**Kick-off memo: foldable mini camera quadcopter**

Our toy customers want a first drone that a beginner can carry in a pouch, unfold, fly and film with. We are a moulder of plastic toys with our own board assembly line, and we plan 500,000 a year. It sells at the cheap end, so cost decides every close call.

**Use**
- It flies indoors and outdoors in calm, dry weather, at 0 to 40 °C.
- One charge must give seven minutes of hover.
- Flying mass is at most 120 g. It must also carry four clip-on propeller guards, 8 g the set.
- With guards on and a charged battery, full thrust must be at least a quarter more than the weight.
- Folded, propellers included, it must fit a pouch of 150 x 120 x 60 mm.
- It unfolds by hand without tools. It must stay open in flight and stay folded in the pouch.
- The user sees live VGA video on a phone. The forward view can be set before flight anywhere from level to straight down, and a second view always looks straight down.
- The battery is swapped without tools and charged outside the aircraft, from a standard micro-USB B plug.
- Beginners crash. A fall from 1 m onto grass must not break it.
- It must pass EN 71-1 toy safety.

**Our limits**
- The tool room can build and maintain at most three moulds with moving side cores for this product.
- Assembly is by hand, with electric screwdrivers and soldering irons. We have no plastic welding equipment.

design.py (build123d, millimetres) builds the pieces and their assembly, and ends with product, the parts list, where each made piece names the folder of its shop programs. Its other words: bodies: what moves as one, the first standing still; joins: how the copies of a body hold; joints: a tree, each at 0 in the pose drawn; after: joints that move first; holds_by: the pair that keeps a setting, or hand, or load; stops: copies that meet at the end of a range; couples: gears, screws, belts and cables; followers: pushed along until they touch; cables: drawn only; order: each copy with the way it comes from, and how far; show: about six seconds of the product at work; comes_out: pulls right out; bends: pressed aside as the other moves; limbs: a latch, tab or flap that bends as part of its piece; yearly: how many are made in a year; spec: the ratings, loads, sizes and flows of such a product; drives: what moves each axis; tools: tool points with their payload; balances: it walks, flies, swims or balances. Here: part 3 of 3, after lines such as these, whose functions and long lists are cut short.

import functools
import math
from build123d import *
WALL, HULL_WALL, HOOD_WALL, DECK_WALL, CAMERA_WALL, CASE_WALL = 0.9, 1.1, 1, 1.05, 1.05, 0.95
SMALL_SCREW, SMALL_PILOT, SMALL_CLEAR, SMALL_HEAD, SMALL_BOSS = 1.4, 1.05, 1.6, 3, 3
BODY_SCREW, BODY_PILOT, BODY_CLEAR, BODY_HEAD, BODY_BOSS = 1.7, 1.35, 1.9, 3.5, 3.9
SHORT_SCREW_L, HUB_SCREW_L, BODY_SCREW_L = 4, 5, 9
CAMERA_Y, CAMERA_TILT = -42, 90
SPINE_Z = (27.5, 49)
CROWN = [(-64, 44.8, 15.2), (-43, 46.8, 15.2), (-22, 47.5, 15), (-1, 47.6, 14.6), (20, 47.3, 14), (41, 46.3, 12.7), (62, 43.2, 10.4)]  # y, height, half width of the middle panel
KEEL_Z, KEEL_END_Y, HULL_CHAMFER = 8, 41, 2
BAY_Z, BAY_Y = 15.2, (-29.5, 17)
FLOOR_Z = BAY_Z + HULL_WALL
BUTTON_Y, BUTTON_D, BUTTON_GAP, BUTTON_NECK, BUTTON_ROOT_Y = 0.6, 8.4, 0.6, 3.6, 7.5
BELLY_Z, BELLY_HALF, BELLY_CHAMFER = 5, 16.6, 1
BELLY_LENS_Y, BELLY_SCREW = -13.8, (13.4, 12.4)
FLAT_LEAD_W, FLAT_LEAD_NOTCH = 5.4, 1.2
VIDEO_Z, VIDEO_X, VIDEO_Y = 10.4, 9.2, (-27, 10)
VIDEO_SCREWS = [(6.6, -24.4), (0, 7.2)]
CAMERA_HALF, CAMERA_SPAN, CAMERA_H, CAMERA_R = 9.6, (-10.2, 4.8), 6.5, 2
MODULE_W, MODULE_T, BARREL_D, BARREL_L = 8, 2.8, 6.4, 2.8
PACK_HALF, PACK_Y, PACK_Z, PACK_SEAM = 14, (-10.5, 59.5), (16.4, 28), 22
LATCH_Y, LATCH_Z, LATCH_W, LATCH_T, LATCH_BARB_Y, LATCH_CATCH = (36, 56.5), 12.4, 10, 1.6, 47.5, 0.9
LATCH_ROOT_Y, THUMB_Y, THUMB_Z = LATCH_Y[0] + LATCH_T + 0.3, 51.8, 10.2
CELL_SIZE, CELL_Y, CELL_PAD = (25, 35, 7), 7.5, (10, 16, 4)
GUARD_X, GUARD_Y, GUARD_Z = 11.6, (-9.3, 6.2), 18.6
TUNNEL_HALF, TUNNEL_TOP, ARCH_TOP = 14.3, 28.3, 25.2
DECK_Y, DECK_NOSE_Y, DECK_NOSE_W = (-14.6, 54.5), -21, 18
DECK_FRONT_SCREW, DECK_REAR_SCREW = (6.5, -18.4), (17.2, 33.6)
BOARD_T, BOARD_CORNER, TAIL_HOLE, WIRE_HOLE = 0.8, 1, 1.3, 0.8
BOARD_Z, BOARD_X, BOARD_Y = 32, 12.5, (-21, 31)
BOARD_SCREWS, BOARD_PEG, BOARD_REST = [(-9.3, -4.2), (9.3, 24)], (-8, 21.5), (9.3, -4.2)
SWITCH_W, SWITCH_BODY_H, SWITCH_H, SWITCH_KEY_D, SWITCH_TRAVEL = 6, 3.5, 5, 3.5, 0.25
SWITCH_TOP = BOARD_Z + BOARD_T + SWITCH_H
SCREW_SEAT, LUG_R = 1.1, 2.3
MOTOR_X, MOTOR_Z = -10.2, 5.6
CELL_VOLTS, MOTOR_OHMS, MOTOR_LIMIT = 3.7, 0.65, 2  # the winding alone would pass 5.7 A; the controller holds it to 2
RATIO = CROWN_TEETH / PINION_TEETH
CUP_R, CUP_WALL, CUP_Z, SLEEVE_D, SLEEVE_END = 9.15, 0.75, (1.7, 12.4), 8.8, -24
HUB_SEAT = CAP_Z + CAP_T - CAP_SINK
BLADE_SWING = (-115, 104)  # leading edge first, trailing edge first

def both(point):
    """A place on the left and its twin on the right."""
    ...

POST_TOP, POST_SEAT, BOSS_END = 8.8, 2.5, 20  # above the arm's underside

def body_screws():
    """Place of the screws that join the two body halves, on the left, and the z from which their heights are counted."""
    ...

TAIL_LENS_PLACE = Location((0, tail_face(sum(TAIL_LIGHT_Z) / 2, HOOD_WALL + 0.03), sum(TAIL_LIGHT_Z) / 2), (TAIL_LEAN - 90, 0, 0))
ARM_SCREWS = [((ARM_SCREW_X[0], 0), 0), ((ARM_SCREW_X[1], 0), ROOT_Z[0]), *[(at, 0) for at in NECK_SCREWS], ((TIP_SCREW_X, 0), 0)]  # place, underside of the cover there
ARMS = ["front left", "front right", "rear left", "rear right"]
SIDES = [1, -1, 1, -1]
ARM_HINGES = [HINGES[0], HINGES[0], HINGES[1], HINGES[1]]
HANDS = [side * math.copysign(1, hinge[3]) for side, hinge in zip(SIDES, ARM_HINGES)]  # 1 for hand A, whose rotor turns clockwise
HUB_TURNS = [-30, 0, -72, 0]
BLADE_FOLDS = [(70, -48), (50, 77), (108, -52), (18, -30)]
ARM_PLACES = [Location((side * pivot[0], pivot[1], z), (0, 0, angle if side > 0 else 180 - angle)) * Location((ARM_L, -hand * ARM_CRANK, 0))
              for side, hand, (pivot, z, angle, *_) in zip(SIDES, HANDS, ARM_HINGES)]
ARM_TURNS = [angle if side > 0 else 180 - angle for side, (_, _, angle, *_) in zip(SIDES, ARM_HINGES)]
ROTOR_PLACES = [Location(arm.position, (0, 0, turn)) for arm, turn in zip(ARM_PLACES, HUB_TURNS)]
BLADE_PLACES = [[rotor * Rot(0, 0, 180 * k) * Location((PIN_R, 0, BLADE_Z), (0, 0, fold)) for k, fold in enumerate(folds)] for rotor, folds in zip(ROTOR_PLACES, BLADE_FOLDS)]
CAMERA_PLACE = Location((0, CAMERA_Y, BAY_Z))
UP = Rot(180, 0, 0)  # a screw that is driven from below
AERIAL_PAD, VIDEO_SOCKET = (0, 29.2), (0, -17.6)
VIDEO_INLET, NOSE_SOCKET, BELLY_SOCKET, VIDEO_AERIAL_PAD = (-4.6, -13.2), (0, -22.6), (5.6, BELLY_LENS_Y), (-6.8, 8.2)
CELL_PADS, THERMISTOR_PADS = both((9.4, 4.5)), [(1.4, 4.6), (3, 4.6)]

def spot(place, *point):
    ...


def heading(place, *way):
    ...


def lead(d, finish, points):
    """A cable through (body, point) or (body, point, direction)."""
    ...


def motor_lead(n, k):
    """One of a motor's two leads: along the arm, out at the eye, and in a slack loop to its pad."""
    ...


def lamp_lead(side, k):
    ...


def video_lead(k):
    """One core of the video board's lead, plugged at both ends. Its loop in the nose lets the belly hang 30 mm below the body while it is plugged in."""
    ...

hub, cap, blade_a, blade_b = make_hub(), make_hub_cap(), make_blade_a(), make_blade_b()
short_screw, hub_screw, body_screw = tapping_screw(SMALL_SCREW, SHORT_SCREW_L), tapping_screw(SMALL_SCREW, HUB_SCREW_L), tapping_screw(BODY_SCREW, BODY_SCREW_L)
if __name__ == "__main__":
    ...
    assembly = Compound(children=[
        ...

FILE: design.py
        *[place * blade_b for n in (0, 3) for place in BLADE_PLACES[n]],  # Blade B
        *[rotor * Pos(0, 0, HUB_SEAT) * hub_screw for rotor in ROTOR_PLACES],  # Hub screw
        *[arm * Pos(*at, z + SCREW_SEAT) * UP * short_screw for arm in ARM_PLACES for at, z in ARM_SCREWS],  # Arm screw
        *[Pos(*at, z + POST_SEAT) * UP * body_screw for left, z in body_screws() for at in both(left)],  # Body screw
        *[Pos(*at, z + DECK_WALL) * short_screw for left, z in ((DECK_FRONT_SCREW, TUNNEL_TOP), (DECK_REAR_SCREW, FLOOR_Z)) for at in both(left)],  # Deck screw
        *[Pos(*at, z + BOARD_T) * short_screw for places, z in ((BOARD_SCREWS, BOARD_Z), (VIDEO_SCREWS, VIDEO_Z)) for at in places],  # Board screw
        *[Pos(*at, BELLY_Z + SCREW_SEAT) * UP * short_screw for at in both(BELLY_SCREW)],  # Belly screw
    ])

GREY, BLACK = "#c3c4c3 plastic", "#2c2e32 plastic"
SHELLS = ["Arm shell A-1", "Arm shell B-1", "Arm shell B-2", "Arm shell A-2"]
COVERS = ["Front arm cover A-1", "Front arm cover B-1", "Rear arm cover B-1", "Rear arm cover A-1"]
BLADES = [["Blade B-1", "Blade B-2"], ["Blade A-1", "Blade A-2"], ["Blade A-3", "Blade A-4"], ["Blade B-3", "Blade B-4"]]
FOUR = range(4)
ABOVE, BELOW = [0, 0, 1], [0, 0, -1]
CORELESS_MOTOR = f"coreless brushed motor 716, {CELL_VOLTS} V, 50000 rpm, {MOTOR_OHMS} ohm, ordered with a knurled shaft end"
TACTILE = "tactile push switch 6 x 6 x 5, 12 V 50 mA"


def made(name, material, finish, **more):
    return {name: {"folder": name.lower().replace(" ", "_"), "material": material, "finish": finish, **more}}


def copies(name, first, last):
    return [f"{name}-{k}" for k in range(first, last + 1)]


def put(names, way=None, travel=20):
    step = {"put": [names] if isinstance(names, str) else names}
    return {**step, "from": way, "travel": travel} if way else step


def stowed(n):
    """Joint values that lay a rotor's blades back along its arm, the rear ones leaning away from the body."""
    turn = (ARM_TURNS[n] + 90 + HANDS[n] * (0 if n < 2 else 14) - HUB_TURNS[n] + 90) % 180 - 90
    first = 90 if (HUB_TURNS[n] + turn - ARM_TURNS[n]) % 360 < 180 else -90
    return {f"{ARMS[n]} rotor": turn, **{f"{ARMS[n]} blade {k + 1}": first * (1 - 2 * k) - BLADE_FOLDS[n][k] for k in (0, 1)}}


def folded(n):
    return {f"{ARMS[n]} fold": SIDES[n] * ARM_HINGES[n][3]}


def arm_joints(n):
    name, arm, (pivot, z, *_) = ARMS[n], ARM_PLACES[n], ARM_HINGES[n]
    first = {**stowed(n), **({**stowed(n + 2), **folded(n + 2)} if n < 2 else {})}
    return [{"name": f"{name} fold", "type": "hinge", "on": "frame", "moves": f"{name} arm", "at": [SIDES[n] * pivot[0], pivot[1], z + 7], "axis": ABOVE,
             "range": sorted([0, *folded(n).values()]), "after": first, "holds_by": [f"Detent ring-{n + 1}", "Top cover-1"], "lifted": n < 2},
            {"name": f"{name} rotor", "type": "hinge", "on": f"{name} arm", "moves": f"{name} rotor", "at": spot(arm, 0, 0, CUP_Z[1]), "axis": ABOVE},
            {"name": f"{name} motor", "type": "hinge", "on": f"{name} arm", "moves": f"{name} motor", "at": spot(arm, MOTOR_X, 0, MOTOR_Z), "axis": heading(arm, 1, 0, 0)},
            *[{"name": f"{name} blade {k + 1}", "type": "hinge", "on": f"{name} rotor", "moves": f"{name} blade {k + 1}", "at": list(BLADE_PLACES[n][k].position), "axis": ABOVE,
               "range": sorted(HANDS[n] * end - BLADE_FOLDS[n][k] for end in BLADE_SWING), "after": {f"{name} blade {2 - k}": -BLADE_FOLDS[n][1 - k]}, "slack": True} for k in (0, 1)]]


def arm_steps(n):
    k, name, inward = n + 1, ARMS[n], heading(ARM_PLACES[n], -1, 0, 0)
    return [{"group": f"{name} gear", "steps": [put(f"Crown gear-{k}"), put(f"Rotor shaft-{k}", BELOW)]},
            {"group": f"{name} lid", "steps": [put(f"Gear lid-{k}"), put(f"Lower bush-{k}", ABOVE)]},
            {"group": f"{name} armature", "steps": [put([f"Motor-{k}", f"Motor shaft-{k}"]), put(f"Pinion-{k}", heading(ARM_PLACES[n], 1, 0, 0), 10)]},
            {"group": f"{name} gearbox", "steps": [put(f"Gear carrier-{k}"), put(f"Upper bush-{k}", BELOW), put(f"@{name} gear", BELOW), put(f"@{name} armature", inward, 25), put(f"@{name} lid", BELOW)]},
            {"group": f"{name} limb", "steps": [put(SHELLS[n]), put(f"@{name} gearbox", BELOW, 25), put(COVERS[n], BELOW), put(copies("Arm screw", 5 * n + 1, 5 * n + 5), BELOW, 35), put(f"Detent ring-{k}", ABOVE)]}]


STRAIGHT = {f"{ARMS[n]} blade {k + 1}": -BLADE_FOLDS[n][k] for n in FOUR for k in (0, 1)}
LATCH_LIFT, BUTTON_PRESS = 7, 3.7
FULL_THRUST = 0.35

product = {
    "name": "E88 folding camera quadcopter",
    "yearly": 500000,
    "pieces": {
        **{name: piece for part in ("Lower body", "Top cover", "Belly cover", "Deck", "Camera top", "Camera bottom", "Arm shell A", "Arm shell B",
                                    "Front arm cover A", "Front arm cover B", "Rear arm cover A", "Rear arm cover B") for name, piece in made(part, "ABS", GREY).items()},
        **made("Battery case", "ABS", GREY), **made("Battery lid", "ABS", GREY),
        **made("Top lens", "PC", "#1c58c8 plastic"), **made("Tail lens", "PC", "#1c58c8 plastic"),
        **made("Detent ring", "PA6", "#e6e8e4 plastic", flexible=True),
        **made("Gear carrier", "PA6", BLACK), **made("Gear lid", "PA6", BLACK),
        **made("Rotor shaft", "stainless steel 304", "stainless steel"), **made("Crown gear", "acetal (POM)", "#eceae2 plastic"), **made("Pinion", "PA6", "#e4dca8 plastic"),
        **made("Propeller hub", "ABS", BLACK), **made("Hub cap", "ABS", BLACK), **made("Blade A", "PP", BLACK), **made("Blade B", "PP", BLACK),
        **made("Flight board", "FR4", "#1d4486 plastic"), **made("Video board", "FR4", "#1f6b3a plastic"), **made("Protection board", "FR4", "#1f6b3a plastic"),
        **made("Battery contact", "phosphor bronze", "nickel", flexible=True), **made("Pack terminal", "brass C260", "nickel"),
        **made("Sensor foam", "foam", "#202020 plastic"), **made("Friction pad", "foam", "#a8a8a6 plastic"), **made("Cell pad", "foam", "#202020 plastic"),
        "Motor": {"bought": CORELESS_MOTOR, "finish": "nickel", "material": "steel", "grams": 2.6},
        "Motor shaft": {"bought": CORELESS_MOTOR, "finish": "steel", "material": "steel", "grams": 0.08},
        "Lower bush": {"bought": "oil-filled sintered bronze bush 1.5 x 4 x 2", "material": "sintered bronze", "finish": "bronze", "grams": 0.14},
        "Upper bush": {"bought": "oil-filled sintered bronze bush 4 x 6 x 3", "material": "sintered bronze", "finish": "bronze", "grams": 0.3},
        "Camera module": {"bought": "VGA camera module 8 x 8 with lens, 8-bit parallel port on a 17-way flat lead, 2.8 V 0.07 W", "finish": "black plastic", "grams": 0.5},
        "Cell": {"bought": "lithium polymer pouch cell 702535, 3.7 V 450 mAh 25C, with a 10k NTC thermistor taped to it", "finish": "aluminium", "grams": 11.6},
        "Power switch": {"bought": TACTILE, "finish": "black plastic", "grams": 0.17},
        "Switch key": {"bought": TACTILE, "finish": "black plastic", "grams": 0.03},
        "Barometer": {"bought": "air pressure sensor BMP280, 3 V", "finish": "nickel", "grams": 0.01},
        "Watchdog": {"bought": "watchdog supervisor chip SOT-23-5, 3 V, 0.1 s time-out", "finish": "black plastic", "grams": 0.01},
        "Motor fuse": {"bought": "fast chip fuse 1206, 2 A, 0.04 ohm", "finish": "#e6e8e4 plastic", "grams": 0.01},
        "Nose lamp": {"bought": "LED 3", "finish": "clear"},
        **{name: {"bought": f"TAPPING {SMALL_SCREW}x{SHORT_SCREW_L}"} for name in ("Arm screw", "Deck screw", "Board screw", "Belly screw")},
        "Hub screw": {"bought": f"TAPPING {SMALL_SCREW}x{HUB_SCREW_L}"},
        "Body screw": {"bought": f"TAPPING {BODY_SCREW}x{BODY_SCREW_L}"},
    },
    "bodies": {
        "frame": ["Lower body-1"],
        **{f"{ARMS[n]} arm": [SHELLS[n], COVERS[n], *copies("Arm screw", 5 * n + 1, 5 * n + 5),
                              *[f"{part}-{n + 1}" for part in ("Detent ring", "Gear carrier", "Gear lid", "Lower bush", "Upper bush", "Motor")]] for n in FOUR},
        **{f"{ARMS[n]} rotor": [f"{part}-{n + 1}" for part in ("Crown gear", "Rotor shaft", "Propeller hub", "Hub cap", "Hub screw")] for n in FOUR},
        **{f"{ARMS[n]} motor": [f"Motor shaft-{n + 1}", f"Pinion-{n + 1}"] for n in FOUR},
        **{f"{ARMS[n]} blade {k + 1}": [BLADES[n][k]] for n in FOUR for k in (0, 1)},
        "camera": ["Camera top-1", "Camera bottom-1", "Camera module-1", "Friction pad-1", "Friction pad-2"],
        "switch key": ["Switch key-1"],
        "battery": ["Battery case-1", "Battery lid-1", "Cell-1", "Cell pad-1", "Protection board-1", "Pack terminal-1", "Pack terminal-2"],
    },
    "joins": [
        ["Top lens-1", "Top cover-1", "glue"], ["Tail lens-1", "Top cover-1", "glue"], ["Sensor foam-1", "Top cover-1", "glue"],
        ["Cell pad-1", "Battery lid-1", "glue"], ["Barometer-1", "Flight board-1", "solder"], ["Power switch-1", "Flight board-1", "solder"],
        ["Watchdog-1", "Flight board-1", "solder"], *[[fuse, "Flight board-1", "solder"] for fuse in copies("Motor fuse", 1, 4)],
        ["Belly cover-1", "Lower body-1", "snap"], ["Camera module-1", "Camera bottom-1", "glue"], ["Camera module-2", "Belly cover-1", "glue"],
        ["Camera top-1", "Camera bottom-1", "glue"], ["Battery lid-1", "Battery case-1", "snap"],
        *[join for k in (1, 2) for join in ([f"Battery contact-{k}", "Flight board-1", "solder"], [f"Pack terminal-{k}", "Protection board-1", "solder"], [f"Nose lamp-{k}", "Lower body-1", "glue"],
                                            [f"Battery contact-{k}", "Deck-1", "press"], [f"Friction pad-{k}", "Camera bottom-1", "glue"])],
        *[[f"{a}-{n + 1}", f"{b}-{n + 1}", how] for n in FOUR for a, b, how in (
            ("Pinion", "Motor shaft", "press"), ("Rotor shaft", "Crown gear", "press"), ("Lower bush", "Gear lid", "press"), ("Upper bush", "Gear carrier", "press"),
            ("Motor", "Gear carrier", "press"), ("Gear lid", "Gear carrier", "snap"))],
    ],
    "joints": [
        *[joint for n in FOUR for joint in arm_joints(n)],
        {"name": "camera tilt", "type": "hinge", "on": "frame", "moves": "camera", "at": [0, CAMERA_Y, BAY_Z], "axis": [1, 0, 0], "range": [0, CAMERA_TILT], "holds_by": ["Friction pad-1", "Belly cover-1"]},
        {"name": "switch key", "type": "slide", "on": "frame", "moves": "switch key", "at": [0, BUTTON_Y, SWITCH_TOP], "axis": BELOW, "range": [0, SWITCH_TRAVEL]},
        {"name": "battery", "type": "slide", "on": "frame", "moves": "battery", "at": [0, PACK_Y[1], PACK_SEAM], "axis": [0, 1, 0], "range": [0, 72], "comes_out": True, "after": {"latch": LATCH_LIFT}},
    ],
    "limbs": [
        {"name": "latch", "of": "Battery case-1", "box": [[-LATCH_W / 2 - 0.3, LATCH_ROOT_Y + 0.2, THUMB_Z - 0.6], [LATCH_W / 2 + 0.3, LATCH_Y[1] + 0.3, LATCH_Z + LATCH_T + 0.2]],
         "at": [0, LATCH_ROOT_Y + 0.2, LATCH_Z + LATCH_T / 2], "axis": [1, 0, 0], "range": [0, LATCH_LIFT]},
        {"name": "power button", "of": "Top cover-1", "box": [[-BUTTON_D / 2 - 0.1, BUTTON_Y - BUTTON_D / 2 - 0.1, SWITCH_TOP], [BUTTON_D / 2 + 0.1, BUTTON_ROOT_Y - 0.1, SPINE_Z[1]]],
         "at": [0, BUTTON_ROOT_Y - 0.1, CROWN[3][1] - HOOD_WALL / 2], "axis": [1, 0, 0], "range": [0, BUTTON_PRESS]},
    ],
    "followers": [{"joint": "switch key", "between": ["Switch key-1", "power button"], "toward": -1}],
    "stops": [
        *[{"joint": f"{ARMS[n]} fold", "at": at, "between": [SHELLS[n], "Lower body-1"]} for n in FOUR for at in (0, *folded(n).values())],
        {"joint": "camera tilt", "at": 0, "between": ["Camera top-1", "Lower body-1"]},
        {"joint": "camera tilt", "at": CAMERA_TILT, "between": ["Camera bottom-1", "Belly cover-1"]},
        {"joint": "battery", "at": 0, "between": ["Battery case-1", "Deck-1"]},
    ],
    "bends": [[f"Battery contact-{k}", f"Pack terminal-{k}"] for k in (1, 2)],
    "couples": [{"follows": f"{ARMS[n]} motor", "drive": f"{ARMS[n]} rotor", "ratio": RATIO, "between": [f"Pinion-{n + 1}", f"Crown gear-{n + 1}"]} for n in FOUR],
    # 0.7 mN m an ampere through 4.5 : 1 at 85%. Hover: 7050 rpm, 2.3 mN m, 0.95 A. Rated is full throttle on 3.6 V: 8300 rpm, 1.3 A. Peak is the controller's limit of 2 A.
    "drives": [{"joint": f"{ARMS[n]} rotor", "by": [f"Motor-{n + 1}", f"Motor shaft-{n + 1}"], "rated": 0.0032, "peak": 0.0051, "speed": 49800} for n in FOUR],
    # the only load that it is sold to carry is its four clip-on propeller guards, which are not drawn
    "tools": [{"on": "Lower body-1", "at": [0, BAY_Y[1], KEEL_Z], "payload_kg": 0.008}],
    "balances": True,
    # Rails: VBAT, 3.7 V from the cell through a 10 A fuse and the guard transistors, the terminals and the two contacts, 3.4 A in hover and 8 A peak,
    #   when it sags to 3 V; the Wi-Fi camera chip runs straight from it, 300 mA at most, down to 2.7 V;
    #   3.0 V from the flight board's regulator, 40 mA, for controller, radio, inertial chip and barometer;
    #   2.8 V from the video board's regulator, 70 mA, for both cameras, the flash and the chip's ports.
    # Each motor: VBAT and a low-side transistor (Q1 to Q4) with a 2 A fuse, a 2 A flyback diode and a 5 milliohm shunt, by two soldered leads through its arm.
    #   Stalled, a motor would draw 5.7 A. The controller reads its shunt in every pulse, shortens the pulses to hold 2 A, and stops all four after 0.3 s at that limit.
    # Nose lamps: transistor Q5, by two leads each. Video board: a four-core lead with two plugs (VBAT, ground, enable, a serial line). Cameras: a flat lead each.
    # The cell's thermistor: two leads to the charger.
    # The power switch wakes the controller; it and the handset's stop key turn Q1 to Q4 off.
    # When the program's pulse is missing for 0.1 s, the watchdog chip pulls the gates of Q1 to Q4 low through diodes and restarts the controller, which starts with them off.
    # The white and the black single lead are aerials, and end in the air. The cameras' flat leads and the cell's tabs are drawn round
    "cables": [
        *[motor_lead(n, k) for n in FOUR for k in (0, 1)],
        *[lamp_lead(side, k) for side in (1, -1) for k in (0, 1)],
        *[video_lead(k) for k in FOUR],
        lead(0.3, "orange plastic", [("camera", spot(CAMERA_PLACE, 0, CAMERA_SPAN[0] + BARREL_L + MODULE_T, 1), (0, 1, 0)), ("camera", spot(CAMERA_PLACE, 0, CAMERA_SPAN[1], 1.4), (0, 1, 0)),
                                     ("frame", (0, -35.6, 20), ABOVE), ("frame", (0, -34, 24.5), (0, 1, 0)), ("frame", (0, -32.4, 19), BELOW), ("frame", (0, BAY_Y[0], BAY_Z - FLAT_LEAD_NOTCH / 2), (0, 1, 0)),
                                     ("frame", (0, NOSE_SOCKET[1] - 1.5, VIDEO_Z + 1.4), (0, 1, 0))]),
        lead(0.3, "orange plastic", [("frame", (MODULE_W / 2, BELLY_LENS_Y, VIDEO_Z - 2), (1, 0, 0)), ("frame", (VIDEO_X + 1, BELLY_LENS_Y, VIDEO_Z - 2), (1, 0, 0)), ("frame", (VIDEO_X + 3, BELLY_LENS_Y, VIDEO_Z - 0.3), ABOVE),
                                     ("frame", (VIDEO_X + 1, BELLY_LENS_Y, VIDEO_Z + 1.4), (-1, 0, 0)), ("frame", (BELLY_SOCKET[0] + 1.5, BELLY_LENS_Y, VIDEO_Z + 1.4), (-1, 0, 0))]),
        lead(0.8, "white rubber", [("frame", (*AERIAL_PAD, BOARD_Z + BOARD_T), ABOVE), ("frame", (0, 33, BOARD_Z + 4.2), (0, 1, 0)), ("frame", (0, 48, TUNNEL_TOP + 4.9), (0, 1, 0)), ("frame", (0, DECK_Y[1] - 0.5, TUNNEL_TOP + 4.9), (0, 1, 0))]),
        lead(0.6, "black rubber", [("frame", (*VIDEO_AERIAL_PAD, VIDEO_Z + BOARD_T), ABOVE), ("frame", (-9, 5, VIDEO_Z + 3.4)), ("frame", (-14, -3, VIDEO_Z + 3), (0, -1, 0)), ("frame", (-14, -20, VIDEO_Z + 3), (0, -1, 0))]),
        *[lead(d, finish, [("battery", (x, CELL_Y, PACK_SEAM), (0, -1, 0)), ("battery", (x, GUARD_Y[1], PACK_SEAM), (0, -1, 0)), ("battery", (x, y, GUARD_Z + BOARD_T), BELOW)])
          for (x, y), d, finish in zip(CELL_PADS + THERMISTOR_PADS, (0.5, 0.5, 0.3, 0.3), ("aluminium", "nickel", "black rubber", "black rubber"))],
    ],
    "order": [
        *[step for n in FOUR for step in arm_steps(n)],
        {"group": "lid", "steps": [put("Top cover-1"), put("Top lens-1", BELOW), put("Tail lens-1", heading(TAIL_LENS_PLACE, 0, 0, -1), 5), put("Sensor foam-1", BELOW)]},
        # switch, barometer, watchdog and fuses are reflowed with the board's other parts
        {"group": "controller", "steps": [put("Flight board-1"), put(["Power switch-1", "Switch key-1"], ABOVE), put("Barometer-1", ABOVE),
                                          put("Watchdog-1", ABOVE), put(copies("Motor fuse", 1, 4), ABOVE)]},
        {"group": "tunnel", "steps": [put("Deck-1"), put(copies("Battery contact", 1, 2), BELOW)]},
        {"group": "nose camera", "steps": [put("Camera bottom-1"), put("Camera module-1", ABOVE), put("Camera top-1", ABOVE),
                                           *[{**put(f"Friction pad-{k}"), "path": [[side, 0, 0], [0, -15, 0]]} for k, side in ((1, 1), (2, -1))]]},
        # both flat leads are locked in their sockets on the bench, while the belly lies open
        {"group": "belly", "steps": [put("Belly cover-1"), put("Camera module-2", ABOVE), put("Video board-1", ABOVE), put(copies("Board screw", 3, 4), ABOVE), put("@nose camera", ABOVE)]},
        {"group": "guard", "steps": [put("Protection board-1"), put(copies("Pack terminal", 1, 2), ABOVE)]},
        {"group": "pack lid", "steps": [put("Battery lid-1"), put("Cell pad-1", BELOW)]},
        {"group": "pack", "steps": [put("Battery case-1"), put("@guard", ABOVE), put("Cell-1", ABOVE), put("@pack lid", ABOVE)]},
        put("Lower body-1"),
        put("@tunnel", ABOVE, 35), put(copies("Deck screw", 1, 4), ABOVE, 30), put("@controller", ABOVE), put(copies("Board screw", 1, 2), ABOVE), put(copies("Nose lamp", 1, 2), ABOVE),
        # the video lead goes up through the floor and is plugged in, and the motor leads are soldered, before the top cover goes on
        put("@belly", BELOW), put(copies("Belly screw", 1, 2), BELOW),
        *[put(f"@{name} limb", ABOVE, 45) for name in ARMS],
        put("@lid", ABOVE, 35), put(copies("Body screw", 1, 6), BELOW, 35),
        put(copies("Propeller hub", 1, 4), ABOVE), put([blade for two in BLADES for blade in two], ABOVE), put(copies("Hub cap", 1, 4), ABOVE), put(copies("Hub screw", 1, 4), ABOVE),
        put("@pack", [0, 1, 0], 75),
    ],
    "show": [
        {"move": {"power button": BUTTON_PRESS}, "seconds": 0.2},
        {"move": {"power button": 0}, "seconds": 0.1},
        {"light": True, "seconds": 0.2},
        {"move": {**STRAIGHT, **{f"{ARMS[n]} rotor": -HANDS[n] * 360 for n in FOUR}}, "seconds": 0.8},
        {"move": {**{f"{ARMS[n]} rotor": -HANDS[n] * 1800 for n in FOUR}, "camera tilt": CAMERA_TILT}, "seconds": 1.6, "steady": True},
        {"move": {**{f"{ARMS[n]} rotor": -HANDS[n] * 2520 for n in FOUR}, "camera tilt": 0}, "seconds": 0.9},
        {"move": {joint: value - (HANDS[n] * 2520 if joint.endswith("rotor") else 0) for n in FOUR for joint, value in stowed(n).items()}, "seconds": 0.7},
        {"move": {**folded(2), **folded(3)}, "seconds": 0.9},
        {"move": {**folded(0), **folded(1)}, "seconds": 0.9},
    ],
    "spec": {"grams": 90, "volts": CELL_VOLTS, "watts": 12.5, "run_hours": 0.12,
             "loads": [{"on": cap, "newtons": FULL_THRUST, "way": ABOVE} for cap in copies("Hub cap", 1, 4)]},
}
